**Product**
A desk-mounted monitor arm. It clamps to a desk's rear edge and holds one flat screen, which a hand can move and which then stays where it is left.

**Who needs it, and why**
- Office and home users who share desks, or who switch between sitting, standing and showing a screen to others.
- A fixed stand takes up desk space and suits one posture.

**Volume**
- 60,000 a year.

**The screen**
- 4 to 10 kg, up to 32 inches (about 710 x 400 mm), used in landscape or portrait.
- Centre of gravity up to 50 mm in front of its mounting face.
- VESA MIS-D mounting, 75 and 100 mm patterns, M4.

**Movement**
- Screen centre from 260 mm or lower to 490 mm or higher above the desk, without the screen tipping as it travels.
- Reach of at least 480 mm from the clamp point to the mounting face.
- Straight ahead of the clamp, at least 100 mm of in-and-out movement at constant height.
- Tilt at least 70° up and 10° down; pan at least 80° each way.
- No more than 30 N at the screen to move it up, down or sideways.

**Fitting and use**
- Desks 10 to 90 mm thick, undrilled.
- The user matches the arm to the screen's weight with a hand tool.
- One person hangs and removes the screen without tools. It must not lift off by accident.
- Two leads of up to 7 mm are led along the arm.
- Mass without the screen: 4.5 kg at most.
- Indoors, 10 to 40 °C.

**Maker**
- An aluminium die caster with its own moulding and presswork.
- Tools should need few slides. Assembly is by hand, with simple fixtures.

**Design reasoning**

## What the screen asks of the arm

I rate the arm for 3 to 12 kg, which leaves room round the brief's 4 to 10 kg for scatter in the balance. At 12 kg the weight is 118 N.

- **Tilt joint:** 118 N x 90 mm = 10.6 N m (40 mm from axis to mounting face, 50 mm to the centre of gravity).
- **Elbow swivel:** 118 N x 480 mm = 57 N m.
- **Clamp:** worst with the lower arm along the desk's edge and the screen behind the desk. The load then hangs 447 mm behind the edge and the clamp screw sits 30 mm inside it: 118 x 447 / 30 = 1.76 kN, plus the arm's own share.

## Height, reach and balance

| Question | Option | Verdict |
|---|---|---|
| Keep the screen upright | One pivoted link | Tips the screen by the whole 70° of lift |
| | **Two parallel links** | The head keeps its attitude |
| Move in and out | One swivel at the base | Distance changes only with height |
| | **Swivels at base and elbow** | 124 mm at constant height |
| Carry the weight | Counterweight | 10 kg on a 258 mm link needs 26 kg on a 100 mm tail; the limit is 4.5 kg |
| | Coil spring | To change by no more than 15 % over the 30 mm or so that a heavy screen uses, its rate is 5 N/mm, so 1 kN means 200 mm of squeeze at assembly, and a guide against buckling |
| | **Gas spring** | Nearly constant force; about 30 mm of squeeze at assembly |

The links are 258 mm between pivots and swing from 45° up to 25° down: 258 x (sin 45° + sin 25°) = 291 mm. A sloping lower arm, 220 mm high with 107 mm of reach, puts that travel at the right height. Reach with the links level is 107 + 49 + 258 + 37.5 + 45 + 40 = 537 mm.

## Matching the spring to the screen

The load's torque falls with the cosine of the links' angle. A spring from the elbow to the knuckle gives nearly the same law if its rear pin sits lower, relative to the pivots, than its front pin. That offset sets the strength, so the user moves the pin and the gas charge stays fixed.

A block carries the pin along an M8 bolt, with offsets of 8.5 to 30 mm. At 1,000 N that gives 8.5 to 30 N m with the links level, and more as the gas is compressed. Screens of 4 and 10 kg need 10 and 25 N m, plus the head's own weight.

The spring swings from about 50° up to 19° down, so the block's track leans 12°, within 4° of square to the middle of that swing. The load along the bolt is then 0.7 kN at most at either end, but it reverses. The bolt's head takes one direction and a pinned collar the other. The pocket's back wall takes the rest of the thrust.

Between pins the spring works from 242 to 276 mm, well inside its 204 to 304 mm. Cast faces on the links stop the lift first.

## Swivels that carry a moment

Each aluminium spigot turns in a split acetal bush with a flange for the weight. Spigot, bush and socket share a 1° taper, so the sockets can be cored. Play of 0.15 mm a side keeps the taper from wedging. The elbow's bush sees 6 x 57,000 / (30 x 30.8²) = 12 MPa at its edges. A brass-tipped set screw in a groove sets the drag and keeps the arm from lifting off. A lug and a rib stop the lower arm at 180°, over the desk.

## Head joints that stay put

- **Pan:** disc springs squeeze the joint with 1.8 kN. The pivot nut is keyed to the moving link, so panning cannot undo the bolt.
- **Tilt:** a slit collar grips a 16 mm axle. Disc springs under its screw follow wear and warmth.
- **Rotation:** the VESA plate turns between two acetal discs under 440 N. The screen's overhang pulls with about 118 x 57 / 25 = 270 N, so the plate does not tip.
- **Hanging:** a slider drops over the yoke's tongue. Its flared mouth finds the tongue from 2.5 mm off, and a nylon latch blocks lifting.

## Holding the desk

A bent steel bracket under the base carries a jaw at either of two heights, 40 mm apart. A hand gives about 3.6 kN on the knob. The worst load asks for less: 1.76 kN, plus 0.66 kN even if a 4.5 kg arm hung wholly at the screen. The bracket's weakest section is across its empty screw holes: 3,600 x 42 / 589 mm³ = 257 MPa, below the steel's 355.

## Materials and processes

At 60,000 a year, tools for near-finished shapes pay for themselves.

| Pieces | Material and process | What it asks |
|---|---|---|
| Base, lower arm, elbow, links, knuckle, pan link, yoke, slider | A380, die-cast, seats machined, powder coated | Draft, cored hubs, masked bores |
| Clamp bracket, clamp jaw | S355, 8 mm, pierced and bent | Holes clear of bends |
| VESA plate, clamp pad; pressure plate | S235; S355, stamped | One thickness each |
| Swivel and pan bushes, friction discs | Acetal, moulded | Even walls |
| Underside, both cable covers | ABS, moulded | 1.5 to 2 mm walls, gentle snaps |
| Cable hook; latch | PA6-GF30; PA6, moulded | Draft |
| Spring block, bolt collar | Sintered steel | One outline along the pressing direction |
| Adjusting bolt, hub and pivot screws | 23MnB4, cold headed, threads rolled | Moderate heads |
| Link and anchor pins, tilt axle, pan nut, clamp spindle | C10C, cold headed | No undercuts in the blow |
| Desk pad | EPDM, die-cut | Wide webs |

**Bought:** gas spring (10/22 mm, 100 mm stroke, 1,000 N, damped over its whole outward stroke), star knob, disc springs, small flanged bushes, washers, warning label, and standard screws, nuts, pins and clips.

## Order of assembly

1. Press the bushes into elbow, knuckle and lower link.
2. Pin the spring to its block and put the block in the elbow. Fit bolt, washers and collar, then pin the collar through the pocket's open front.
3. Pin the spring to the knuckle. Compress it in a fixture and fit the lower link, then the upper. Snap on the upper cable cover and stick on the warning label.
4. Build the tilt joint, then bolt it to the knuckle.
5. Screw the latch to the slider and stack the rotating plate on it.
6. Screw the bracket to the base; add jaw, spindle and pad. Push the swivel bushes into the lower arm, grease them, and fit the arm's underside, cable cover and hook.
7. At the desk: clamp the base, drop in the arms, tighten the set screws, screw the plate to the screen and hang it.

## Check against the brief

| Target | Verdict |
|---|---|
| 4 to 10 kg | Balance met by calculation: the bolt's travel covers 3 to 13 kg, and at least 11 N of friction holds the 5 N at most that stays unbalanced; spring force to be tested. Strength missed: at 10 kg the lower arm sees at least 149 x 10 / 12 = 124 MPa, and half its yield is 80 |
| Centre at 260 to 490 mm | Met: 255 to 546 mm, about 8 mm lower under load at full reach. In portrait a 32 inch screen meets the desk at 355 mm |
| Reach 480 mm | Met: 537 mm |
| In and out 100 mm | Met: 124 mm |
| Tilt 70° up, 10° down | Met with the head straight: 90° and 15° at the joint, about 1° lower under load, though with the links fully lowered a 32 inch screen meets them at about 80° up. In portrait it meets them there at just under 76° at the joint. The elbow's upper pivot, with 7 mm of metal round it, then lies 316 mm behind the tilt axis and 115 mm above it, so at 71°, which the 1° lean turns into 70°, the screen clears it by 40 - 7 - (115 x sin 71° - 316 x cos 71°) = 27 mm. With the links 30° down it would clear it by only 5 mm, which the arm's bending, not counted here, could use up, so the lift stops at 25° down. With the links that low, the screen meets them before 70° if the head is panned about 45° or more in portrait, or 50° or more in landscape. Whether a panned head needs 70° that low is a question for the buyer. Holding torque, estimated at 16 N m, to be tested |
| Pan 80° each way | Met: 93° |
| Landscape and portrait | Met: turns all round |
| 30 N to move | To be tested: lift estimated at 12 to 27 N before the spring's damping is added, elbow at 16 to 26 N. A dry elbow bush would miss, at about 36 N, so both swivels must be greased at assembly |
| VESA 75 and 100 | Met: 5 mm holes for M4 at both pitches |
| Desk 10 to 90 mm | Met: 8 to 64 mm, or 48 to 104 mm with the jaw lowered |
| Weight set by hand tool | Met: 5 mm hex key |
| Tool-free hanging | Met, once the plate is screwed to the screen; latch force, about 6 N, to be tested |
| Two 7 mm leads | Met: lower trough 9 x 17 mm, upper one at least 8 mm high |
| Mass 4.5 kg | Estimated at 3.65 kg before the lower arm's walls are thickened; to be weighed |
| Few slides | Open: the elbow's bolt recess and the upper cover's pegs need them; the number in each tool is still to be counted |
| 10 to 40 °C | To be tested: the gas spring's force changes by about 10 % (30 K / 293 K), which the adjuster can take up. Until it is reset, a 10 kg screen can drift over the full range, as 10 N of change and 5 N of imbalance exceed 11 N of friction. Whether users may be asked to reset it is for the buyer to say |

Weak spots. The swivels' play and the rotation's drag break no target; the others stay open:

- The swivels' play lets the screen drop by about 8 mm at full reach (0.3/30.8 x 430 + 0.3/41 x 537).
- The lower arm's open channel twists when the elbow is swung aside. Two cross ribs stiffen it, but I estimate 149 MPa at 12 kg against a yield of 160. That misses the usual limit for a casting that holds up a load, about half the yield or 80 MPa. Its walls must be thickened outward, since the underside fills the channel, by an amount still to be worked out; this uses some of the 0.85 kg in hand. The thicker arm then needs a load test.
- The pivot screws have a short hold in the aluminium, 5 mm of M5 thread. Their tightening and pull-out loads must be worked out, and the cheeks thickened if the thread is too weak.
- The tilt has no counter-spring, so a heavy screen is stiff to tilt up: at 10 kg about (16 + 8.8) / 0.2 = 124 N at the edge of a 400 mm high one. If the buyer's 30 N covers tilting too, the joint needs a counter-spring and a lighter grip.
- The rotation's drag has no adjustment, so each hub should be turned once at assembly.
- The lift stops have no buffer. Pulled down empty and let go, an arm set for 12 kg flies up at them with the 118 N that it no longer carries, and can hit someone. The gas spring is therefore damped over its whole outward stroke, as the stops come 28 mm before its end, and its drag must be tested against the 30 N limit. Damping only slows the empty arm, so its speed must be tested too, and a label on top of the upper link tells the user to raise the arm before taking the screen off. Where the lift already takes 27 N, the limit leaves the damping 3 N at a hand's pace, against those 118 N. A catch that holds the empty arm down must therefore be worked out; the model has none yet.

The model that follows has neither the thicker arm walls nor the catch yet, and both hold up its release.

design.py (build123d, millimetres) builds the pieces and their assembly, and ends with product, the parts list, where each made piece names the folder of its shop programs. Its other words: bodies: what moves as one, the first standing still; joins: how the copies of a body hold; joints: a tree, each at 0 in the pose drawn; flexible: thin and springy; stops: copies that meet at the end of a range; loops: pins that close a linkage; couples: gears, screws, belts and cables; order: each copy with the way it comes from, and how far; show: about six seconds of the product at work; stands: false if it is held, hung or bolted down; mounted: what a wall, door or bench holds; prop: only held or worked on; limbs: a latch, tab or flap that bends as part of its piece; carries: the load of its use; yearly: how many are made in a year; spec: the ratings, loads, sizes and flows of such a product. Part 1 of 2:

FILE: design.py
"""Gas-spring monitor arm with desk clamp, for one screen of 3 to 12 kg."""
from math import atan2, cos, degrees, dist, radians, sin, tan

from build123d import *


ARM_YAW, LINK_YAW, HEAD_YAW, RISE = 211, -11, 46, 45
DRAFT = 1.5

# Base and swivels
PAD_T, DISC_R, RIM_Z, DISC_Z, COLUMN_R, COLUMN_Z = 1, 51, 14, 18.5, 24, 85
BASE_R, BASE_SOCKET, ELBOW_R, ELBOW_SOCKET, TAPER, SPIGOT_PLAY, STOCK = 17, 18.5, 15, 17.5, 1, 0.15, 0.3  # spigot, bush and socket share one taper; the play, a side, keeps it from wedging
BASE_SPIGOT, ELBOW_SPIGOT = 43, 32  # lengths from the shoulder
BASE_RING, ELBOW_RING = 2, 1.2  # the bushes' flanges
GROOVE_DEPTH, GROOVE_W, SET_SCREW_Z, PIP_Z, PIP_D = 1.9, 7, 17, 25, 4  # set screw and pip lie this far inside the socket
STOP_H, STOP_HALF, STOP_R = 8, 3, 12.5  # a lug on the base's spigot and a rib in its socket keep the lower arm over the desk
SET_SCREW_L, TIP_OUT, BRASS_D = 8, 0.9, 1.9

# Desk clamp, for desks of 10 to 100 mm and the 3.6 kN that a hand gives on its knob
DESK_T, DESK_EDGE = 25, 33
STEEL_T, CLAMP_W, BEND_R = 8, 72, 8
BRACKET_FRONT, BRACKET_Y, BRACKET_DROP = -31, DESK_EDGE + STEEL_T, 105
BASE_SCREWS = [(20.3 * cos(radians(a)), 20.3 * sin(radians(a))) for a in (30, 150, 270)]
JAW_ROWS, JAW_SCREW_X, JAW_HOLE, JAW_Z, JAW_LEG, JAW_FRONT = (-45, -85), 18, 8.4, -80, 47, -15
CLAMP_Y, STUD, JAM_NUT, KNOB_H, KNOB_GRIP, NUT_H = 3, 72, 5, 34, 17, 8.4
DISH_D, DISH_FLAT, DISH_H, DISH_T, TIP_D = 40, 16, 4, 4, 5

# Lower arm: z from its foot
REACH, ARM_H, CREASE_Z, ARM_WALL = 107, 220, 46, 4.5
APEX_Z = ARM_H + 4  # where the beam's axis meets the elbow's
SLOPE = degrees(atan2(APEX_Z - CREASE_Z, REACH))
HUB_R, HUB_DEPTH, HUB_FLAT, FLAT_FOOT = 23, 31, 23.4, -17
SKIRT = 12  # the skirts' edge lies this far ahead of the beam's axis
RIB_AHEAD, RIB_T, RIB_EDGE, RIB_BLEND = 6, 3.5, SKIRT - 6, 6  # an upright cross rib ahead of each screw post keeps the open channel from twisting
BELLY_OUT, BELLY_FLOOR, BELLY_HALF, BELLY_ENDS, BELLY_SEAT, BELLY_POSTS = 15, 12.5, 19.5, (21.5, 30.5, 170), 4, (72, 128)
BELLY_EDGE = SKIRT * sin(radians(SLOPE)) - 0.3
COVER_AT, COVER_L, COVER_HALF, COVER_H, COVER_WALL, COVER_TABS, SNAP = 99, 84, 10, 10.5, 1.5, (-16, 16), 0.6  # 9 x 17 inside, for two leads of 8
HOOK_W, HOOK_X, HOOK_SCREW_Z, HOOK_LIP = 13, 26, -21, 1.5
HOOK_DROP, HOOK_TIP, HOOK_WINDOW = 46, 1.5, 9.5
PLASTIC = 2  # wall of the covers

# Parallelogram: pivots A over B on the elbow, C over D on the knuckle
LINK, GAP, PIVOT_X, PIVOT_Z, FALL = 258, 34, 49, 59, 25  # any lower, and a tall screen tilted up comes too near the elbow
CHEEK, LOBE_R, END_PLAY = 15, 7, 0.25  # CHEEK: half the width of elbow and knuckle
PIN_D, BUSH_D, SHOULDER_D, LOWER_BUSH_D, SCREW_M = 6, 8, 8, 10, 5  # pins above, shoulder screws below
SHOULDER_PLAY = 0.15  # on the diameter, off the headed and plated shoulder
SEAT = CHEEK + 1 + END_PLAY  # the links' inner seats
FOOT_R, CHIN_R, BOSS_R, BOSS_X, SKIN = 24.5, 8, 12, 25.5, 1
UPPER_HALF, UPPER_SKIRT, UPPER_FACE, WEB, FORK, FORK_R = 23.3, -18.5, 22.7, 2.5, 9, 3
LOWER_HALF, LOWER_TOP, LOWER_BOTTOM, LOWER_NOSE, LOWER_KINK, LOWER_FACE = 19.9, 16, -18, -10.5, 115, 19.3
UP_STOP, PAD_REACH = GAP * cos(radians(RISE)) - LOWER_TOP, 6.3  # raised, the upper link's pads land on the lower link's rim
LUG_L, LUG_H = 14, 11  # lowered, its front pads meet two lugs on that rim
CHIN = (LOBE_R - CHIN_R, CHIN_R - SKIN - PIVOT_Z + GAP)  # centre of the elbow's chin, from B
WEB_END = CHIN[0] * cos(radians(FALL)) - CHIN[1] * sin(radians(FALL)) + CHIN_R + 2  # the lower link's web stays clear of the chin and of the lowered spring block
TRAY_HALF, TRAY_AT, TRAY_TILT, TRAY_PEGS = 23.6, (117.5, -17.3), 2, ((110.5, -3.2), (247, 0))
PEG_HOLE, PEG_SLOT = 5, 6.2  # the rear pegs locate the cover; the front ones lie in slots along the link
LABEL_X, LABEL_L, LABEL_W, LABEL_T = 190, 50, 30, 0.2

# Gas spring and its adjuster: sizes along the bolt count from the block's highest place
SPRING_L, SPRING_STROKE, SPRING_TUBE, SPRING_BODY, SPRING_ROD, SPRING_END = 304, 100, 22, 153, 10, 24  # a 10/22 spring with eyes, in a stock size
EYE_R, EYE_PIN, EYE_T, EYE_WASHER = 8, 8, 10, 1.6
ANCHOR_DROP, OFFSET_MIN, TRAVEL, BOLT_LEAN = 12, 8.5, 22, 12
SETTING = 19.5  # set for 12 kg; the whole travel balances 3 to 13 kg
BLOCK_W, BLOCK_H, BLOCK_BACK, BLOCK_NOSE, BOLT_U, BOLT_HOLE = 16, 17, -22, 8.5, -14.5, 8.6
BRIDGE_UNDER, BOLT_SEAT, BOSS_TOP, BOLT_TIP, GREASE_Z = 15, 19, 24, -35, 46.5
THRUST_D, THRUST_T, BOLT_PLAY, COLLAR_H, COLLAR_PIN = 14, 1, 0.4, 5, 2.5  # head and collar each bear on a washer: the spring's thrust reverses
COLLAR_Z = BRIDGE_UNDER - BOLT_PLAY - THRUST_T - COLLAR_H / 2

# Head: the knuckle counts from C, pan link and yoke from the tilt axis, the slider from the screen's mounting face
PAN_X, TONGUE_TOP, TONGUE_UNDER, TONGUE_ROOF, PAN_RING, PAN_SLEEVE = 37.5, -11, -25.5, -18.5, 2.5, 13
PAN_PIN, PAN_FLANGE, PAN_FLANGE_T, PAN_WASHER, PAN_HEX, PAN_KEY, PAN_LOCK_L = 10, 20, 3, 2, 8.5, 4.5, 5  # the pan nut is the pivot
PAN_SPRING, PAN_SPRINGS, PAN_SQUEEZE = (12.5, 6.2, 0.7, 1), 3, 0.2  # DIN 2093 A, nested: 1.8 kN; one pack loads the pan, one the tilt's collar
TILT_X, PAN_SEAT, PAN_TOP, BARREL_R, BARREL_HALF, SLIT, PINCH_X, PINCH_UNDER, SPOT = 45, -2.5, 9.5, 15, 11, (0.5, -2.5), -17.5, -11, 0.4
BARREL_BLEND, STOP_RIB, PINCH_SPOT, TILT_SHIM = 7, 14, 13.4, (7, 13, 0.5)  # the yoke's stop ribs land behind the blend
TILT_UP, TILT_DOWN, PAN_SWING = 90, 15, 93
AXLE_D, AXLE_HEAD, AXLE_PILOT, AXLE_END = 16, 17, 12, -16
YOKE_R, YOKE_IN, YOKE_OUT, YOKE_BACK, KEY_BACK, YOKE_FACE, KEY_HALF, YOKE_H = 16.5, 11.3, 18.5, 18, 21, 24, 22, 26
SCREEN_X, SCREEN_Z, FIT = 40, 2.5, 0.3  # FIT: a side, before both pieces are coated
RAIL_HALF, RAIL_H, SLIDER_BACK, HUB_D, RAIL_GROOVE, GROOVE_END_R = 25.5, 28, -9.5, 37, YOKE_FACE - KEY_BACK + 2 * FIT, 8
MOUTH_L, FLOOR_FLARE, LIP_FLARE, KEY_TAPER = 7, 2.5, 1.5, 1.4  # the rails find the tongue from 2.5 off
SLIDER_FLOOR = YOKE_FACE + FIT - SCREEN_X
LEAF_W, LEAF_T, LEAF_FOOT, LEAF_ROOT, CATCH_Z, CATCH_PLAY, BARB, LATCH_SCREW_Z = 16, 3, -18, -4, 19.5, 0.8, 1.2, -12
TAB_W, TAB_FOOT, TAB_TOP, TAB_LEAN, LATCH_SWING = 27, 24.5, 52, 5, 4.5
VESA, VESA_HOLE, PLATE_T, LOBE, WAIST = (75, 100), 5, 2, 9.5, 37.5  # VESA MIS-D, for M4
BOWL_D, BOWL_H, BOWL_BORE, FRICTION_D, FRICTION_T, PRESSURE_T = 52, 6.5, HUB_D + 2.7, 50, 1, 2
HUB_SCREWS, HUB_SHOULDER, HUB_PLAY, HUB_GRIP = [(-13, 0), (13, 0)], 10, 0.05, 8
HUB_SPRING, HUB_SQUEEZE = (20, 10.2, 0.5, 1.15), 0.15  # DIN 2093 C; the plates' coats add 0.18, which makes half its travel: 220 N each, 4 N m of drag

UP = (Align.CENTER, Align.CENTER, Align.MIN)
CUT, KEEP = Mode.SUBTRACT, Mode.INTERSECT
ROOT2 = 2 ** 0.5

# Planes that features are drawn on
BEAM = Plane((0, 0, CREASE_Z), x_dir=(cos(radians(SLOPE)), 0, sin(radians(SLOPE))), z_dir=(sin(radians(SLOPE)), 0, -cos(radians(SLOPE))))
TRACK = Pos(PIVOT_X + 1, 0, PIVOT_Z - ANCHOR_DROP - OFFSET_MIN) * Rot(0, -BOLT_LEAN, 0)


def lean(length, angle=DRAFT):
    return length * tan(radians(angle))


def turn(x, y, angle):
    return x * cos(radians(angle)) - y * sin(radians(angle)), x * sin(radians(angle)) + y * cos(radians(angle))


def facing(at, direction):
    return Plane(at, z_dir=direction).location


def outline(*corners):
    """A closed outline through corners (x, y) or (x, y, radius)."""
    with BuildSketch() as shape:
        Polygon(*[c[:2] for c in corners], align=None)
        for x, y, radius in (c for c in corners if len(c) == 3):
            fillet(shape.vertices().sort_by_distance((x, y, 0))[0], radius)
    return shape.sketch


def both_sides(*corners):
    """The same, mirrored about x = 0."""
    return outline(*corners, *[(-c[0], *c[1:]) for c in reversed(corners)])


def teardrop(x0, r0, x1, r1):
    """Two circles on the x axis and the tangents between them."""
    s = (r0 - r1) / (x1 - x0)
    c = (1 - s * s) ** 0.5
    back, front = (x0 + r0 * s, r0 * c), (x1 + r1 * s, r1 * c)
    with BuildSketch() as shape:
        with BuildLine():
            ThreePointArc(back, (x0 - r0, 0), (back[0], -back[1]))
            Line((back[0], -back[1]), (front[0], -front[1]))
            ThreePointArc((front[0], -front[1]), (x1 + r1, 0), front)
            Line(front, back)
        make_face()
    return shape.sketch


def prism(shape, plane, start, end, taper=0):
    """A sketch on a plane, extruded from start to end along the plane's normal."""
    with BuildPart() as part:
        with BuildSketch(plane.offset(start)):
            add(shape)
        extrude(amount=end - start, taper=taper)
    return part.part


def crowned(shape, half, draft=DRAFT, round_off=0):
    """A side view, extruded each way from the parting at y = 0 with draft."""
    with BuildPart() as part:
        add(prism(shape, Plane.XZ, 0, half, draft))
        if round_off:
            fillet(part.faces().sort_by(Axis.Y)[0].edges(), round_off)
        mirror(about=Plane.XZ)
    return part.part


def turned(*corners):
    """An outline (radius, z), revolved about z."""
    with BuildPart() as part:
        with BuildSketch(Plane.XZ):
            add(outline(*corners))
        revolve(axis=Axis.Z)
    return part.part


def plug(d, start, end, draft=0):
    """A cylinder along z that narrows from start to end by its draft."""
    return turned((0, start), (d / 2, start), (d / 2 - lean(abs(end - start), draft), end), (0, end))


def lofted(*levels):
    """A ruled solid through (z, sketch) levels."""
    with BuildPart() as part:
        for z, shape in levels:
            with BuildSketch(Plane.XY.offset(z)):
                add(shape)
        loft(ruled=True)
    return part.part


def across(x, z, y=0):
    """Places a feature's axis along +y."""
    return Pos(x, y, z) * Rot(-90, 0, 0)


def ring(bore, outside, thickness):
    return turned((bore / 2, 0), (outside / 2, 0), (outside / 2, thickness), (bore / 2, thickness))


def hexagon(flats, start, end, taper=0):
    with BuildSketch() as shape:
        RegularPolygon(flats / 2, 6, major_radius=False)
    return prism(shape.sketch, Plane.XY, start, end, taper)


# Base and clamp

def spigot_r(r, z):
    return r - SPIGOT_PLAY - lean(z, TAPER)


def spigot_waste(r, length, groove):
    """What machining takes off a spigot that rises from z = 0: its stock, the set screw's groove and a lead-in."""
    low, high, floor, lead = groove - GROOVE_W / 2, groove + GROOVE_W / 2, r - GROOVE_DEPTH, spigot_r(r, length - 1)
    return turned((spigot_r(r, 0), 0), (spigot_r(r, low), low), (floor, low), (floor, high), (spigot_r(r, high), high), (lead, length - 1), (lead - 2, length + 1), (30, length + 1), (30, 0))


def base_notch(reach):  # the bracket leaves the rim here
    return prism(both_sides((CLAMP_W / 2 + 0.8, 0), (CLAMP_W / 2 + 0.5, PAD_T + STEEL_T)), Plane.XZ, -reach, -25)


def base_casting():
    top, under, shoulder = COLUMN_Z + BASE_SPIGOT, PAD_T + STEEL_T, COLUMN_Z + STOCK
    with BuildPart() as core:
        add(turned((0, PAD_T), (DISC_R - 4, PAD_T), (DISC_R - 4.6, RIM_Z - 1.5, 2), (21, DISC_Z - 4.5, 3), (19.8, COLUMN_Z - 4, 1.5), (12.2, COLUMN_Z - 4, 1.5), (11.1, top), (0, top)))
        with Locations(*BASE_SCREWS):
            add(plug(9.4, under, COLUMN_Z - 3, -0.6), mode=CUT)
        with PolarLocations(0, 6, 30):
            add(prism(both_sides((1.5, under), (1.9, DISC_Z)), Plane.YZ, 22, DISC_R), mode=CUT)
    with BuildPart() as base:
        add(turned((0, PAD_T), (DISC_R, PAD_T), (DISC_R - 0.35, RIM_Z, 1.5), (DISC_R - 4, DISC_Z - 1.5, 4), (COLUMN_R + 0.5, DISC_Z, 2.5), (COLUMN_R - 0.3, shoulder),
                   (spigot_r(BASE_R, 0) + STOCK, shoulder), (spigot_r(BASE_R, BASE_SPIGOT + STOP_H) + STOCK, top + STOP_H), (11.5, top + STOP_H), (11.1, top), (0, top)))
        add(core.part, mode=CUT)
        add(prism(outline((20, top), (-STOP_HALF, top), (-STOP_HALF - lean(STOP_H, TAPER), top + STOP_H), (20, top + STOP_H)), Plane.YZ, -20, 20), mode=CUT)  # leaves the stop lug
        add(base_notch(DISC_R), mode=CUT)
        with Locations(*BASE_SCREWS):
            add(plug(3.9, under, under + 14, DRAFT), mode=CUT)
    return base.part


def make_base():
    with BuildPart() as base:
        add(base_casting())
        with Locations((0, 0, COLUMN_Z)):
            add(spigot_waste(BASE_R, BASE_SPIGOT + STOP_H, BASE_RING + SET_SCREW_Z), mode=CUT)
        with Locations(*BASE_SCREWS):
            add(plug(5, PAD_T, PAD_T + STEEL_T + 13.5), mode=CUT)
            add(plug(4.2, PAD_T, PAD_T + STEEL_T + 16), mode=CUT)
    return base.part


def make_desk_pad():
    with BuildPart() as pad:
        with BuildSketch():
            Circle(DISC_R - 0.2)
            split(bisect_by=Plane.XZ.offset(-DESK_EDGE))
            with Locations(*BASE_SCREWS):  # access to the screws
                Circle(7, mode=CUT)
        extrude(amount=PAD_T)
    return pad.part


def make_clamp_bracket():
    top, back = PAD_T + STEEL_T, BRACKET_Y + STEEL_T
    with BuildPart() as bracket:
        add(prism(outline((BRACKET_FRONT, PAD_T), (BRACKET_Y, PAD_T, BEND_R), (BRACKET_Y, -BRACKET_DROP), (back, -BRACKET_DROP), (back, top, BEND_R + STEEL_T), (BRACKET_FRONT, top)), Plane.YZ, -CLAMP_W / 2, CLAMP_W / 2))
        fillet(bracket.edges().filter_by(Axis.Z).group_by(Axis.Y)[0] + bracket.edges().filter_by(Axis.Y).group_by(Axis.Z)[0], 8)
        with Locations(*[facing((x, y, PAD_T), (0, 0, -1)) for x, y in BASE_SCREWS]):
            CounterSinkHole(2.75, 5.6, STEEL_T, 90)
        with Locations(*[across(x, z) for x in (-JAW_SCREW_X, JAW_SCREW_X) for z in JAW_ROWS]):
            add(plug(JAW_HOLE, BRACKET_Y, back), mode=CUT)
    return bracket.part


def make_clamp_jaw():
    inner, under, top = BRACKET_Y - STEEL_T, JAW_Z - STEEL_T, JAW_Z + JAW_LEG
    with BuildPart() as jaw:
        add(prism(outline((JAW_FRONT, JAW_Z), (inner, JAW_Z, BEND_R), (inner, top), (BRACKET_Y, top), (BRACKET_Y, under, BEND_R + STEEL_T), (JAW_FRONT, under)), Plane.YZ, -CLAMP_W / 2, CLAMP_W / 2))
        fillet(jaw.edges().filter_by(Axis.Z).group_by(Axis.Y)[0] + jaw.edges().filter_by(Axis.Y).group_by(Axis.Z)[-1], 8)
        with Locations((0, CLAMP_Y)):
            add(plug(11, under, JAW_Z), mode=CUT)
        with Locations(across(-JAW_SCREW_X, JAW_ROWS[0]), across(JAW_SCREW_X, JAW_ROWS[0])):
            add(plug(8, inner, BRACKET_Y), mode=CUT)
    return jaw.part


def emboss(flat, height, thickness):
    """A round form with 45 degree walls, solid from z = 0 up to its top."""
    return turned((0, 0), (flat / 2 + height, 0), (flat / 2 + height, thickness), (flat / 2, height + thickness), (0, height + thickness))


def make_clamp_pad():
    with BuildPart() as pad:
        Cylinder(DISH_D / 2, DISH_T, align=UP)
        add(emboss(DISH_FLAT, DISH_H, DISH_T))
        Cone(DISH_FLAT / 2 + DISH_H, DISH_FLAT / 2, DISH_H, align=UP, mode=CUT)
        Hole(TIP_D / 2 + 0.15)
    return pad.part


CLIP_Z, SPINDLE_END = DISH_T + 0.3, -STUD - JAM_NUT - KNOB_GRIP


def make_clamp_spindle():  # M10; z = 0 is the shoulder that bears the pad
    r = TIP_D / 2
    return turned((0, SPINDLE_END), (5, SPINDLE_END), (5, 0), (r, 0), (r, CLIP_Z), (2, CLIP_Z), (2, CLIP_Z + 0.75), (r, CLIP_Z + 0.75), (r, CLIP_Z + 2.3), (0, CLIP_Z + 2.3))


def make_star_knob():  # DIN 6336
    with BuildPart() as knob:
        with BuildSketch(Plane.XY.offset(KNOB_H / 2)) as star:
            Circle(25)
            with PolarLocations(28, 7):
                Circle(7.5, mode=CUT)
            fillet(star.vertices(), 3)
        extrude(amount=KNOB_H / 2)
        with Locations((0, 0, KNOB_H - 45)):
            Sphere(45, mode=KEEP)
        add(plug(18, 0, KNOB_H / 2))
        add(plug(10, 0, KNOB_GRIP + 1), mode=CUT)
    return knob.part


def sideways(x, y, z):
    return facing((x, -y, z), (0, -1, 0))


def swivel_bush(r, socket, flange, length):
    """A split sleeve that rises from z = 0 and lies close in its socket; the set screw passes through its hole and keys it."""
    with BuildPart() as bush:
        add(plug(2 * COLUMN_R, -flange, 0))
        add(plug(2 * socket, 0, length, TAPER))
        add(plug(2 * r, -flange, length, TAPER), mode=CUT)
        add(prism(both_sides((0.8, -flange), (1.3, length + 1)), Plane.YZ, 0, -COLUMN_R), mode=CUT)
        with Locations(sideways(0, 0, SET_SCREW_Z)):
            add(plug(4.8, 0, COLUMN_R), mode=CUT)
    return bush.part


PIP = sideways(0, BASE_SOCKET - lean(PIP_Z, TAPER), PIP_Z)


def make_base_bush():
    with BuildPart() as bush:
        add(swivel_bush(BASE_R, BASE_SOCKET, BASE_RING, BASE_SPIGOT - BASE_RING))
        with Locations(PIP):  # snaps into a hole in the lower arm
            add(turned((0, -1), (PIP_D / 2 - 0.1, -1), (PIP_D / 2 - 0.1, SNAP - 0.2), (PIP_D / 2 - 0.3, SNAP), (0, SNAP)))
    return bush.part


def make_elbow_bush():
    return swivel_bush(ELBOW_R, ELBOW_SOCKET, ELBOW_RING, ELBOW_SPIGOT - ELBOW_RING)


# Lower arm

def beam(radius, shift=0, top=ARM_H):
    """The sloping, round-backed beam; its sides lean in upward by the draft."""
    def level(z):
        return z, teardrop(shift + REACH * (z - CREASE_Z) / (APEX_Z - CREASE_Z), radius, REACH, radius + lean(APEX_Z - z, 1.2))
    return lofted(level(CREASE_Z), level(top))

def under_arm():
    """All that lies below the skirts' lower edge."""
    ahead = [(SKIRT + (z - CREASE_Z) / tan(radians(SLOPE)), z, r) for z, r in ((88, 60), (ARM_H - 22, 18))]
    return prism(outline((-60, CREASE_Z), (27, CREASE_Z, 18), *ahead, (REACH + 70, ARM_H - 6), (REACH + 70, -60), (-60, -60)), Plane.XZ, -80, 80)


def cross_rib(x):
    """Its lower edge runs out into the skirts in two arcs."""
    foot, half = CREASE_Z + (x + RIB_T / 2 - RIB_EDGE) * tan(radians(SLOPE)), COLUMN_R - ARM_WALL + 1
    with BuildPart() as rib:
        with Locations((x, 0)):
            add(prism(both_sides((RIB_T / 2, -30), (RIB_T / 2, 30)), Plane.XY, foot - RIB_BLEND, foot + 55, -TAPER))
        add(prism(both_sides((half, 0), (half, foot, RIB_BLEND)), Plane.YZ, 0, REACH), mode=CUT)
    return rib.part

def lower_arm_casting():
    inner = beam(COLUMN_R - ARM_WALL, 0.6, ARM_H - ARM_WALL)
    foot_r = COLUMN_R - lean(CREASE_Z, 0.7)
    with BuildPart() as channel:
        add(inner)
        add(plug(2 * COLUMN_R - 0.8, CREASE_Z - 1, 125, -0.6), mode=CUT)  # the lower hub runs up to the shell
        add(prism(both_sides((15, -30), (15, 30)), Plane.XY, CREASE_Z - 1, 125, -1), mode=CUT)  # webs tie both hubs to the skirts
        with Locations((REACH, 0, ARM_H)):
            add(plug(2 * HUB_R, -HUB_DEPTH, 0, -1), mode=CUT)
            add(prism(both_sides((14.5, -30), (14.5, 30)), Plane.XY, -HUB_DEPTH, 0, -1), mode=CUT)
        for s in BELLY_POSTS:
            x, _, z = BEAM.from_local_coords((s, 0, BELLY_SEAT))
            with BuildPart(mode=CUT):
                add(lofted((z - 25, teardrop(x - 10, 3.3, x + 2, 3.3)), (z + 60, teardrop(x - 10, 4.8, x + 2, 4.8))))
                split(bisect_by=BEAM.offset(BELLY_SEAT), keep=Keep.BOTTOM)
            add(cross_rib(x + RIB_AHEAD), mode=CUT)
    with BuildPart() as socket:
        add(inner)
        Cylinder(COLUMN_R, CREASE_Z, align=UP)
        add(plug(2 * BASE_SOCKET, 0, 125, TAPER), rotation=(0, 0, 180), mode=KEEP)
        add(prism(outline((-COLUMN_R, -STOP_HALF), (-STOP_R, -STOP_HALF), (-STOP_R, STOP_HALF), (-COLUMN_R, STOP_HALF)), Plane.XY, BASE_SPIGOT - BASE_RING + 0.7, 70, -TAPER), mode=CUT)  # the stop rib
    with BuildPart() as arm:
        add(beam(COLUMN_R))
        add(under_arm(), mode=CUT)
        Cone(foot_r - 0.4, COLUMN_R - 0.4, CREASE_Z, align=UP)
        with BuildPart():
            add(plug(2 * COLUMN_R - 0.8, CREASE_Z, 125, -0.6))
            add(beam(COLUMN_R - 1), mode=KEEP)
        with Locations((REACH, 0, ARM_H)):
            add(plug(2 * HUB_R, -HUB_DEPTH, -1, -1))
        add(channel.part, mode=CUT)
        add(socket.part, mode=CUT)
        with Locations((REACH, 0, ARM_H)):
            add(plug(2 * ELBOW_SOCKET, 0, -HUB_DEPTH, TAPER), mode=CUT)
            add(prism(outline((HUB_FLAT, FLAT_FOOT), (HUB_FLAT - lean(-FLAT_FOOT, 0.6), 0), (30, 0), (30, FLAT_FOOT)), Plane.XZ, -20, 20), mode=CUT)  # a flat behind the hook
    return arm.part


# The lower arm's tapped holes
SET_SCREWS = [sideways(0, BASE_R - GROOVE_DEPTH, SET_SCREW_Z), sideways(REACH, ELBOW_R - GROOVE_DEPTH, ARM_H - SET_SCREW_Z)]
BELLY_SCREWS = [BEAM.location * Pos(s, 0, BELLY_SEAT) for s in BELLY_POSTS]
HOOK_SCREW = facing((REACH + HOOK_X, 0, ARM_H + HOOK_SCREW_Z), (1, 0, 0))


def make_lower_arm():
    with BuildPart() as arm:
        add(lower_arm_casting())
        with Locations(*SET_SCREWS):
            add(plug(4, 0, 12), mode=CUT)
        with Locations(PIP):
            add(plug(PIP_D, -1, 8), mode=CUT)
        with Locations(*BELLY_SCREWS):
            add(plug(4, 0, -9.5), mode=CUT)
            add(plug(3.3, 0, -12), mode=CUT)
        with Locations(HOOK_SCREW):
            add(plug(3, 0, -12), mode=CUT)
    return arm.part


def belly_section(inset, start, end):
    """The underside's slanted flanks and the sunk bed of the cable cover, solid toward the arm."""
    bed = COVER_HALF + 0.3 + inset
    with BuildPart() as belly:
        add(prism(both_sides((13.5 - 0.25 * inset, BELLY_OUT - inset, 8 - inset), (BELLY_HALF, BELLY_EDGE - 1.2 * inset), (BELLY_HALF, -20)), Plane.YZ, start, end))
        add(prism(both_sides((bed, BELLY_FLOOR - inset), (bed + 0.5, BELLY_OUT + 1)), Plane.YZ, start, end), mode=CUT)
    return belly.part


def make_underside():
    """Closes the lower arm's channel; in the beam's frame."""
    corner, notch, end = BELLY_ENDS
    with BuildSketch() as plan:
        with BuildLine():
            ThreePointArc((corner, -BELLY_HALF - 1), (notch, 0), (corner, BELLY_HALF + 1))
            Polyline((corner, BELLY_HALF + 1), (end, BELLY_HALF + 1), (end, -BELLY_HALF - 1), (corner, -BELLY_HALF - 1))
        make_face()
    with BuildPart() as shell:
        add(belly_section(0, 0, end + 1))
        add(belly_section(PLASTIC, 0, end + 1), mode=CUT)
        add(prism(plan.sketch, Plane.XY, 0, 20), mode=KEEP)
        with Locations(*[(s, 0) for s in BELLY_POSTS]):
            add(plug(12, BELLY_FLOOR - PLASTIC, BELLY_SEAT, 1))
            add(plug(8.6, BELLY_OUT, BELLY_SEAT + PLASTIC, 1), mode=CUT)
            add(plug(4.5, BELLY_SEAT, BELLY_OUT), mode=CUT)
        with Locations(*[(COVER_AT + s, side * (COVER_HALF - 1.25), BELLY_FLOOR) for s in COVER_TABS for side in (-1, 1)]):  # slots for the cover
            Box(10.6, 2.7, 6, mode=CUT)
    return shell.part


TAB_CATCH = -PLASTIC - 0.1


def lower_cover_side(tab_end):
    half, roof = COVER_L / 2, COVER_H - COVER_WALL
    tabs = [(s + x, z) for s in COVER_TABS for x, z in ((-5, 0), (-4.8, tab_end), (4.8, tab_end), (5, 0))]
    return outline((-half, COVER_H), (-half, roof - 1), (5 - half, roof - 1), (12 - half, 0), *tabs, (half - 8, 0), (half, roof - 1), (half, COVER_H))


def lower_cover_channel():
    half = COVER_HALF - COVER_WALL
    return prism(both_sides((half + lean(20, 0.7), -20), (half - lean(COVER_H, 0.7), COVER_H - COVER_WALL, 0.7)), Plane.YZ, -COVER_L, COVER_L)


def make_lower_cover():
    """A cable trough; its four barbed tabs snap into the underside, whose bed is z = 0."""
    tip = TAB_CATCH - 2.5
    with BuildPart() as cover:
        add(prism(both_sides((COVER_HALF - 0.5, tip), (COVER_HALF + 0.1 + SNAP, TAB_CATCH - 0.5), (COVER_HALF + 0.1 + SNAP, TAB_CATCH), (COVER_HALF, TAB_CATCH),
                             (COVER_HALF - lean(COVER_H - TAB_CATCH, 1), COVER_H, 2)), Plane.YZ, -COVER_L / 2, COVER_L / 2))
        add(lower_cover_channel(), mode=CUT)
        add(prism(lower_cover_side(tip), Plane.XZ, -20, 20), mode=KEEP)
    return cover.part


HOOK_BACK = [(HOOK_X, -1.5), (HOOK_X, 8 - HOOK_DROP), (HOOK_X - 6, -HOOK_DROP)]
HOOK_BAR = -HUB_DEPTH - HOOK_WINDOW


def hook_trough():  # the leads lie here, behind a lip
    lip = HOOK_BAR + HOOK_LIP
    return prism(outline((HOOK_TIP + 3, lip + 4), (HOOK_TIP + 3, lip), (HOOK_TIP + 5, HOOK_BAR), (HUB_R - 3, HOOK_BAR), (HUB_R - 1, lip), (HUB_R - 1, lip + 4)), Plane.XZ, -HOOK_W / 2 - 1, HOOK_W / 2 + 1, 0.7)


def make_cable_hook():
    """Counted from the upper hub's top centre."""
    lip, hollow = HOOK_BAR + HOOK_LIP, HOOK_W / 2 - PLASTIC - 0.6
    with BuildPart() as hook:
        add(prism(outline(*HOOK_BACK, (HOOK_TIP, 0.5 - HOOK_DROP, 2), (HOOK_TIP, lip - 0.2, 2), (HUB_R - 1.5, lip + 0.1), (HUB_R, lip + 2), (HUB_R, -HUB_DEPTH), (HUB_R - 1, -HUB_DEPTH),
                          (HUB_R - 1, FLAT_FOOT), (HUB_FLAT + 0.2, FLAT_FOOT), (HUB_FLAT + 0.2, -1.5)), Plane.XZ, -HOOK_W, HOOK_W))
        add(prism(both_sides((3, -1.5, 2), (HOOK_W / 2, -16), (HOOK_W / 2, -HOOK_DROP - 2)), Plane.YZ, HOOK_X, HOOK_TIP - 1, 0.7), mode=KEEP)
        add(plug(2 * HUB_R, -HUB_DEPTH, FLAT_FOOT, -1), mode=CUT)
        add(hook_trough(), mode=CUT)
        with Locations(facing((HOOK_X, 0, HOOK_SCREW_Z), (1, 0, 0))):
            CounterSinkHole(1.7, 3.36, 6, 90)
        add(prism(both_sides((hollow, HOOK_BAR - PLASTIC - 0.6), (hollow, -HOOK_DROP - 2)), Plane.YZ, HOOK_TIP - 1, HOOK_X - 6.5, 0.7), mode=CUT)
    return hook.part


# Elbow and adjuster

def elbow_pocket():  # the block's track, open to the front; in the track's frame
    back, front, half = BLOCK_BACK - 0.02, 60, BLOCK_W / 2 + 0.2
    roof, floor, bridge = BLOCK_H / 2, -TRAVEL - BLOCK_H / 2, -3.5
    grow = lean(front - back)
    with BuildPart() as pocket:
        add(prism(outline((back, floor), (front, floor - lean(front - back, BOLT_LEAN + DRAFT)), (front, 45), (bridge, 43), (bridge, roof + lean(bridge - back)), (back, roof)), Plane.XZ, -20, 20))
        add(prism(outline((back, -half), (front, -half - grow), (front, half + grow), (back, half)), Plane.XY, -60, 50), mode=KEEP)
        add(prism(outline((back, -7.4), (0, -7.9), (0, 7.9), (back, 7.4)), Plane.XY, 0, BRIDGE_UNDER))  # room for the bolt's collar
    return pocket.part


def elbow_cores():  # hollow from below, in and round the spigot's tube
    with BuildPart() as cores:
        add(lofted((-SKIN, teardrop(0, FOOT_R - 3, 20.5, 10.5)), (0.5, teardrop(0, FOOT_R - 3.1, 20.5, 10.4)), (7.5, teardrop(4.5, 18.3, 20.5, 10))))
        add(lofted((-SKIN, outline((5, -11.5), (31.6, -11.5, 2), (31.6, 11.5, 2), (5, 11.5))), (40, outline((5, -10.4), (24, -10.4, 2), (24, 10.4, 2), (5, 10.4)))))
        add(plug(2 * ELBOW_R + 1.5, -SKIN, 40, -DRAFT), mode=CUT)
        add(plug(22, -ELBOW_SPIGOT, 32, DRAFT))
        split(bisect_by=Plane((PIVOT_X, 0, PIVOT_Z + (LOBE_R - 3.5) * ROOT2), z_dir=(1, 0, -1)))
        add(lofted((20, outline((18.3, -6.5, 1.5), (23.6, -6.5, 1.5), (23.6, 6.5, 1.5), (18.3, 6.5, 1.5))), (49, outline((18.9, -5, 1.5), (22.3, -5, 1.5), (22.3, 5, 1.5), (18.9, 5, 1.5)))))
    return cores.part


def bolt_recess():
    """Upright, so that a slide can leave it; its floor is square to the bolt."""
    seat = Plane(TRACK * Pos(BOLT_U, 0, BOLT_SEAT))
    with BuildPart() as recess:
        with Locations(seat.origin):
            add(plug(15.2, -3, 50, -3))
        split(bisect_by=seat)
    return recess.part


def elbow_casting():
    front, ridge = PIVOT_X + LOBE_R, PIVOT_Z - PIVOT_X + LOBE_R * ROOT2  # the back slopes at 45 degrees: z = x + ridge
    with BuildPart() as boss:
        with Locations(TRACK):
            add(crowned(outline((-50, -15), (-2, -15), (-2, BOSS_TOP), (-50, BOSS_TOP)), BOSS_R + 1))
        add(prism(teardrop(BOSS_X, BOSS_R, 70, BOSS_R), Plane.XY, 25, 70), mode=KEEP)
    with BuildPart() as elbow:
        add(crowned(outline((-11, -SKIN), (front, -SKIN, CHIN_R), (front, front + ridge, LOBE_R), (-11, ridge - 11)), CHEEK, round_off=1.5))
        add(lofted((-SKIN, teardrop(0, FOOT_R, 26, CHEEK - 1)), (1.5, teardrop(0, FOOT_R, 26, CHEEK - 1)), (9.5, teardrop(5.5, 21, 26, CHEEK - 1)), (14, teardrop(9, CHEEK - 0.5, 26, CHEEK - 1))))
        add(boss.part)
        add(plug(2 * (spigot_r(ELBOW_R, -SKIN) + STOCK), -SKIN, -ELBOW_SPIGOT, TAPER))
        add(elbow_cores(), mode=CUT)
        with Locations(TRACK):
            add(elbow_pocket(), mode=CUT)
        add(bolt_recess(), mode=CUT)
    return elbow.part


GREASE_HOLE = facing((BOSS_X - BOSS_R, 0, GREASE_Z), (-1, 0, 0))  # leads to the bolt's collar


def make_elbow():
    with BuildPart() as elbow:
        add(elbow_casting())
        with Locations(Rot(180, 0, 0)):
            add(spigot_waste(ELBOW_R, ELBOW_SPIGOT, ELBOW_RING + SET_SCREW_Z), mode=CUT)
            add(ring(50, 140, 2), mode=CUT)
        for z, d in ((PIVOT_Z, BUSH_D), (PIVOT_Z - GAP, SCREW_M)):
            with Locations(across(PIVOT_X, z)):
                add(plug(d, -CHEEK, CHEEK), mode=CUT)
        with Locations(TRACK * Pos(BOLT_U, 0, 0)):
            add(plug(BOLT_HOLE, BOSS_TOP, -45), mode=CUT)
        with Locations(GREASE_HOLE):
            add(plug(4, 1, -14), mode=CUT)
    return elbow.part


def block_outline():
    half, fork, root = BLOCK_W / 2, EYE_T / 2 + 0.3, -EYE_R - 0.3
    return outline((BLOCK_BACK, -half, 1), (BLOCK_NOSE, -half, 1), (BLOCK_NOSE, -fork, 1), (root, -fork, 0.5), (root, fork, 0.5), (BLOCK_NOSE, fork, 1), (BLOCK_NOSE, half, 1), (BLOCK_BACK, half, 1))


def make_spring_block():
    with BuildPart() as block:
        add(prism(block_outline(), Plane.XY, -BLOCK_H / 2, BLOCK_H / 2))
        with Locations((BOLT_U, 0), across(0, 0)):
            Cylinder(EYE_PIN / 2, BLOCK_H, mode=CUT)
    return block.part


BOLT_HEAD, BOLT_THREAD = BOLT_SEAT + THRUST_T, COLLAR_Z - 2


def make_adjusting_bolt():  # M8, 5 mm key
    with BuildPart() as bolt:
        add(turned((0, BOLT_TIP), (4, BOLT_TIP), (4, BOLT_HEAD), (6.5, BOLT_HEAD), (6.5, BOLT_HEAD + 5, 1), (0, BOLT_HEAD + 5)))
        add(hexagon(5, BOLT_HEAD + 1.5, BOLT_HEAD + 5), mode=CUT)
        with Locations(facing((0, 0, COLLAR_Z), (1, 0, 0))):
            Cylinder(COLLAR_PIN / 2, THRUST_D, mode=CUT)
    return bolt.part


def make_bolt_collar():
    with BuildPart() as collar:
        Cylinder(THRUST_D / 2, COLLAR_H)
        Hole(4.05)
        with Locations(Plane.YZ):
            Hole(COLLAR_PIN / 2)
    return collar.part


def spring_eye():
    """An end fitting: its pin lies along y, its neck along +z."""
    with BuildPart() as eye:
        with BuildSketch(Plane.XZ):
            Circle(EYE_R)
            Rectangle(1.6 * EYE_R, SPRING_END, align=(Align.CENTER, Align.MIN))
            Circle(EYE_PIN / 2 + 0.05, mode=CUT)
        extrude(amount=EYE_T / 2, both=True)
        add(plug(1.8 * EYE_R, SPRING_END - 3, SPRING_END))
    return eye.part


def make_gas_spring_seal():  # the gas presses its lip on the rod
    top, back = SPRING_END + SPRING_BODY - 4, SPRING_ROD / 2 + 2.4
    return turned((SPRING_ROD / 2 - 0.35, top - 4), (back, top - 4), (back, top), (SPRING_ROD / 2, top))


def make_gas_spring_tube():
    end = SPRING_END + SPRING_BODY
    with BuildPart() as tube:
        add(spring_eye())
        add(turned((0, SPRING_END), (SPRING_TUBE / 2, SPRING_END, 4), (SPRING_TUBE / 2, end, 2), (SPRING_ROD / 2 + 0.1, end), (SPRING_ROD / 2 + 0.1, SPRING_END + 6), (0, SPRING_END + 6)))
        add(make_gas_spring_seal(), mode=CUT)
    return tube.part


def make_gas_spring_rod():
    with BuildPart() as rod:
        add(spring_eye())
        add(plug(SPRING_ROD, SPRING_END, SPRING_L - SPRING_END - SPRING_STROKE - 8))
    return rod.part


# Links: x from the rear pivot, z across the link

def upper_side():
    return outline((-6.5, LOBE_R, 5), (-11, -9, 12), (-1, UPPER_SKIRT, 10), (LINK + UPPER_SKIRT + LOBE_R * ROOT2, UPPER_SKIRT, 12), (LINK + LOBE_R + LOBE_R * ROOT2, LOBE_R, LOBE_R))


def upper_channel():
    half = UPPER_HALF - 2.4
    return prism(both_sides((half + lean(40), UPPER_SKIRT - 40), (half - lean(LOBE_R - WEB - UPPER_SKIRT), LOBE_R - WEB, 1)), Plane.YZ, -20, LINK + 20)


def upper_fork(stock=0):
    """The openings for elbow and knuckle, seen from above."""
    half, end = SEAT - stock, FORK - stock
    rear = outline((-20, -half), (end, -half, FORK_R), (end, half, FORK_R), (-20, half))
    return rear + Pos(LINK, 0) * Rot(0, 0, 180) * rear


def upper_link_casting():
    with BuildPart() as link:
        add(prism(both_sides((UPPER_HALF, UPPER_SKIRT), (UPPER_HALF - lean(LOBE_R - UPPER_SKIRT, 1), LOBE_R, 2.5)), Plane.YZ, -20, LINK + 20))
        add(upper_channel(), mode=CUT)
        with Locations((-7, 0), (LINK + 7, 0)):  # pads
            add(prism(both_sides((7 + PAD_REACH, 2 - UPPER_HALF), (7 + PAD_REACH, UPPER_HALF - 2)), Plane.XY, -UP_STOP, LOBE_R - WEB + 0.5, -DRAFT))
        add(prism(upper_fork(STOCK), Plane.XY, -UP_STOP, 10, DRAFT), mode=CUT)
        add(prism(upper_side(), Plane.XZ, -30, 30), mode=KEEP)
    return link.part


def pivot_holes(d, face, spot):
    """Both pivots of a link, spot-faced on each side."""
    with BuildPart() as holes:
        with Locations(across(0, 0), across(LINK, 0)):
            add(turned((0, -30), (spot / 2, -30), (spot / 2, -face), (d / 2, -face), (d / 2, face), (spot / 2, face), (spot / 2, 30), (0, 30)))
    return holes.part


def make_upper_link():
    with BuildPart() as link:
        add(upper_link_casting())
        add(prism(upper_fork(), Plane.XY, -UP_STOP, 10), mode=CUT)
        add(pivot_holes(PIN_D, UPPER_FACE, 10), mode=CUT)
    return link.part


def make_warning_label():
    """On the upper link's top, in its frame: raise the arm before taking the screen off."""
    with BuildPart() as label:
        with Locations((LABEL_X, 0, LOBE_R)):
            Box(LABEL_L, LABEL_W, LABEL_T, align=UP)
    return label.part


LOWER_END = 7.5 * ROOT2  # the lower link's pointed ends, before rounding


def lower_side():
    return outline((-LOWER_END, 0, 7.5), (-LOWER_END - LOWER_BOTTOM, LOWER_BOTTOM, 3), (LOWER_KINK, LOWER_BOTTOM), (LINK + LOWER_END + LOWER_NOSE, LOWER_NOSE, 3), (LINK + LOWER_END, 0, 7.5),
                   (LINK + LOWER_END - LOWER_TOP, LOWER_TOP, 3), (LOWER_TOP - LOWER_END, LOWER_TOP, 3))


def lower_trough(half, floor, radius, top):
    """The lower link's outside or inside: its floor rises toward the front."""
    rise = (LOWER_NOSE - LOWER_BOTTOM) / (LINK - LOWER_KINK)
    with BuildPart() as trough:
        for x in (-20, LOWER_KINK, LINK + 20):
            z = floor + rise * max(x - LOWER_KINK, 0)
            with BuildSketch(Plane.YZ.offset(x)):
                add(both_sides((half - lean(LOWER_TOP - z, 1), z, radius), (half + lean(top - LOWER_TOP, 1), top)))
        loft(ruled=True)
    return trough.part


def lower_link_casting():
    inside = SEAT + lean(LOWER_TOP + 7.5, 1)  # the bushes' flanges bear on the walls
    stop = LINK - PAD_REACH - GAP * sin(radians(FALL)) + lean(GAP * cos(radians(FALL)) - UP_STOP - LOWER_TOP)
    with BuildPart() as link:
        add(lower_trough(LOWER_HALF, LOWER_BOTTOM, 2.5, LOWER_TOP))
        add(lower_trough(inside, LOWER_BOTTOM + WEB, 1, 20), mode=CUT)
        for start, end in ((-20, WEB_END), (LINK - FORK, LINK + 20)):  # forks
            add(prism(both_sides((inside - lean(50, 1), LOWER_TOP - 50), (inside, LOWER_TOP)), Plane.YZ, start, end), mode=CUT)
        add(prism(lower_side(), Plane.XZ, -30, 30), mode=KEEP)
        with Locations(*[(stop - LUG_L / 2, side * (inside + 1.5)) for side in (-1, 1)]):  # stop lugs
            add(prism(both_sides((LUG_L / 2, -1.5), (LUG_L / 2, 1.5)), Plane.XY, LOWER_TOP, LOWER_TOP + LUG_H, DRAFT))
    return link.part


def make_lower_link():
    with BuildPart() as link:
        add(lower_link_casting())
        add(pivot_holes(LOWER_BUSH_D, LOWER_FACE, 12), mode=CUT)
        with BuildSketch(Plane.XZ):  # for the cover's pegs
            with Locations(TRAY_PEGS[0]):
                Circle(PEG_HOLE / 2)
            with Locations(TRAY_PEGS[1]):
                SlotOverall(PEG_SLOT, PEG_HOLE)
        extrude(amount=UPPER_HALF, both=True, mode=CUT)
    return link.part


PIN_R, PIN_L = PIN_D / 2 - 0.025, 2 * UPPER_FACE + END_PLAY

LINK_PIN = [(0, -PIN_L), (PIN_R - 0.3, -PIN_L), (PIN_R, 0.6 - PIN_L), (PIN_R, 0), (4.75, 0), (4.75, 1.8, 1.2), (0, 1.8)]


def make_link_pin():
    """Its head lies on the near side; a screw and washer, tight on its far end, keep it in."""
    with BuildPart() as pin:
        add(turned(*LINK_PIN))
        add(plug(3, -PIN_L, 9 - PIN_L), mode=CUT)
        add(plug(2.5, -PIN_L, 11 - PIN_L), mode=CUT)
    return pin.part


def screw_top(d, play, length, head):
    """Outline of a shoulder screw above z = 0, where the shoulder is drawn tight."""
    return [((d - play) / 2, 0), ((d - play) / 2, length), (head / 2, length), (head / 2, length + 1.6, 0.8), (0, length + 1.6)]


def shoulder_screw(top, grip):
    with BuildPart() as screw:
        add(turned((0, -grip), (SCREW_M / 2, -grip), (SCREW_M / 2, -RELIEF_L), (RELIEF_D / 2, -RELIEF_L), (RELIEF_D / 2, 0), *top))
        add(hexagon(SCREW_KEY, top[-1][1] - SOCKET_DEPTH, top[-1][1]), mode=CUT)
    return screw.part


SCREW_KEY, SOCKET_DEPTH, RELIEF_D, RELIEF_L = 4, 2.8, 4, 1  # the thread's relief lets the shoulder seat

PIVOT_TOP, PIVOT_GRIP = screw_top(SHOULDER_D, SHOULDER_PLAY, LOWER_FACE + END_PLAY - CHEEK, 11), 6


def make_pivot_screw():
    return shoulder_screw(PIVOT_TOP, PIVOT_GRIP)


TRAY = Pos(TRAY_AT[0], 0, TRAY_AT[1]) * Rot(0, -TRAY_TILT, 0)


def tray_side():
    return outline((104.2, -3.2, 4.4), (110.5, 3.1, 4.4), (126.8, -13.2, 4), (238.6, -8.3), (242.3, -4), (242.6, 4), (262, 4, 3), (266.5, -2, 5), (238, -30.5), (131.5, -30.5))


def tray_section(inset, top):
    """The cover's trough: upright walls over slanted ones."""
    half = TRAY_HALF - inset
    with BuildPart() as trough:
        with Locations(TRAY):
            add(prism(both_sides((14 - 0.4 * inset, inset - 10.5, 3 - inset), (half - 0.3, 0.4 * inset, 3 - inset), (half - 0.3 + lean(top, 1), top)), Plane.YZ, -30, 170))
    return trough.part


def peg_reliefs():  # they run from each peg to its ear's end, so that slides can form the pegs
    return [prism(both_sides((17.3, z - 17), (TRAY_HALF - 1.9, z - 12.2), (TRAY_HALF - 1.9, z + 6)), Plane.YZ, x, x + reach, -0.7) for (x, z), reach in zip(TRAY_PEGS, (-60, 60))]


def make_upper_cover():
    """In the lower link's frame."""
    with BuildPart() as cover:
        add(tray_section(0, 30))
        add(tray_section(PLASTIC, 31), mode=CUT)
        add(prism(tray_side(), Plane.XZ, -30, 30), mode=KEEP)
        for (x, z), relief, keep in zip(TRAY_PEGS, peg_reliefs(), (Keep.BOTTOM, Keep.TOP)):
            add(relief, mode=CUT)
            with BuildPart():  # half-round pegs
                with Locations(*[facing((x, side * (TRAY_HALF - 1.3), z), (0, -side, 0)) for side in (-1, 1)]):
                    add(turned((0, 0), (3, 0), (3, 2.3), (2.45, 2.6), (2.45, 3.4), (2, 3.8), (0, 3.8)))
                split(bisect_by=Plane.YZ.offset(x), keep=keep)
    return cover.part


# Head

def knuckle_slot():
    half = EYE_T / 2 + EYE_WASHER + 0.2
    return prism(outline((EYE_R + 1, -half, 1), (EYE_R + 1, half, 1), (-60, half + lean(69)), (-60, -half - lean(69))), Plane.XY, -GAP - 12, 12)


def knuckle_core():  # room for the pan nut
    with BuildPart() as core:
        add(lofted((-70, teardrop(24.5, 12.4, PAN_X, 12.4)), (TONGUE_ROOF, teardrop(24.5, 10.7, PAN_X, 10.7))))
        add(prism(outline((10.8, -12, 3), (20, -12, 3), (20, 12, 3), (10.8, 12, 3)), Plane.XY, -70, -12, DRAFT))
    return core.part


def knuckle_casting():
    tangent, top = LOBE_R * ROOT2, TONGUE_TOP + 0.7
    with BuildPart() as knuckle:
        add(crowned(outline((-LOBE_R, tangent + LOBE_R, LOBE_R), (tangent - top, top, 6), (60, top), (60, TONGUE_UNDER), (TONGUE_UNDER + GAP + tangent, TONGUE_UNDER, 6), (-LOBE_R, -GAP - tangent - LOBE_R, LOBE_R)), CHEEK, round_off=1))
        add(prism(teardrop(-10, CHEEK + 1, PAN_X, CHEEK), Plane.XY, -50, 20), mode=KEEP)
        add(knuckle_slot(), mode=CUT)
        add(knuckle_core(), mode=CUT)
    return knuckle.part


PAN_LOCK = sideways(PAN_X, PAN_FLANGE / 2 + 0.1, TONGUE_ROOF - PAN_WASHER - PAN_FLANGE_T / 2)  # run in, this screw locks the pan nut's rim


def make_knuckle():
    with BuildPart() as knuckle:
        add(knuckle_casting())
        with Locations((PAN_X, 0, TONGUE_TOP)):
            add(plug(2 * CHEEK + 1, 0, 5), mode=CUT)
            add(plug(PAN_SLEEVE, 0, -10), mode=CUT)
        for z, d in ((0, BUSH_D), (-ANCHOR_DROP, EYE_PIN), (-GAP, SCREW_M)):
            with Locations(across(0, z)):
                add(plug(d, -CHEEK, CHEEK), mode=CUT)
        with Locations(PAN_LOCK):
            add(plug(4, 0, 6), mode=CUT)
    return knuckle.part


ANCHOR_KNURL = CHEEK - 6
ANCHOR_PIN = [(0, -CHEEK), (EYE_PIN / 2 - 0.6, -CHEEK), (EYE_PIN / 2 - 0.03, 1.2 - CHEEK), (EYE_PIN / 2 - 0.03, ANCHOR_KNURL), (EYE_PIN / 2 + 0.04, ANCHOR_KNURL), (EYE_PIN / 2 + 0.04, CHEEK - 0.3), (0, CHEEK - 0.3)]


def make_anchor_pin():  # its knurled end is pressed into the far cheek
    return turned(*ANCHOR_PIN)


SLEEVE_END = TONGUE_ROOF - TONGUE_TOP + 0.5


def make_pan_bush():
    bore, r = PAN_PIN / 2 + 0.05, PAN_SLEEVE / 2 - 0.1
    return turned((bore, SLEEVE_END), (r - lean(-SLEEVE_END, 0.6), SLEEVE_END), (r, 0), (CHEEK, 0), (CHEEK, PAN_RING), (bore + lean(PAN_RING - SLEEVE_END, 0.6), PAN_RING))


NUT_SEAT = PAN_WASHER + TONGUE_TOP - TONGUE_ROOF + PAN_RING  # from the nut's flange up to the pan link
NUT_NECK, NUT_TOP = NUT_SEAT - 1, NUT_SEAT + PAN_KEY
PAN_NUT = [(0, -PAN_FLANGE_T), (PAN_FLANGE / 2, -PAN_FLANGE_T, 0.5), (PAN_FLANGE / 2, 0), (PAN_PIN / 2 - 0.025, 0), (PAN_PIN / 2 - 0.025, NUT_TOP), (0, NUT_TOP)]


def make_pan_nut():
    """A flanged sleeve, tapped M6. Its hexagon slides in the pan link, so panning never turns it on the bolt"""
    with BuildPart() as nut:
        add(turned(*PAN_NUT))
        add(plug(PAN_FLANGE, NUT_NECK, NUT_TOP), mode=CUT)
        add(hexagon(PAN_HEX, NUT_NECK, NUT_TOP))
        Hole(3)
    return nut.part


PACK_H = PAN_SPRING[3] + (PAN_SPRINGS - 1) * PAN_SPRING[2] - PAN_SQUEEZE
SPRING_FLOOR = PAN_TOP - SPOT - PACK_H - THRUST_T
PAN_JAW = CHEEK + 0.4 - TILT_X  # the jaw's end meets the knuckle's sides at both ends of the pan
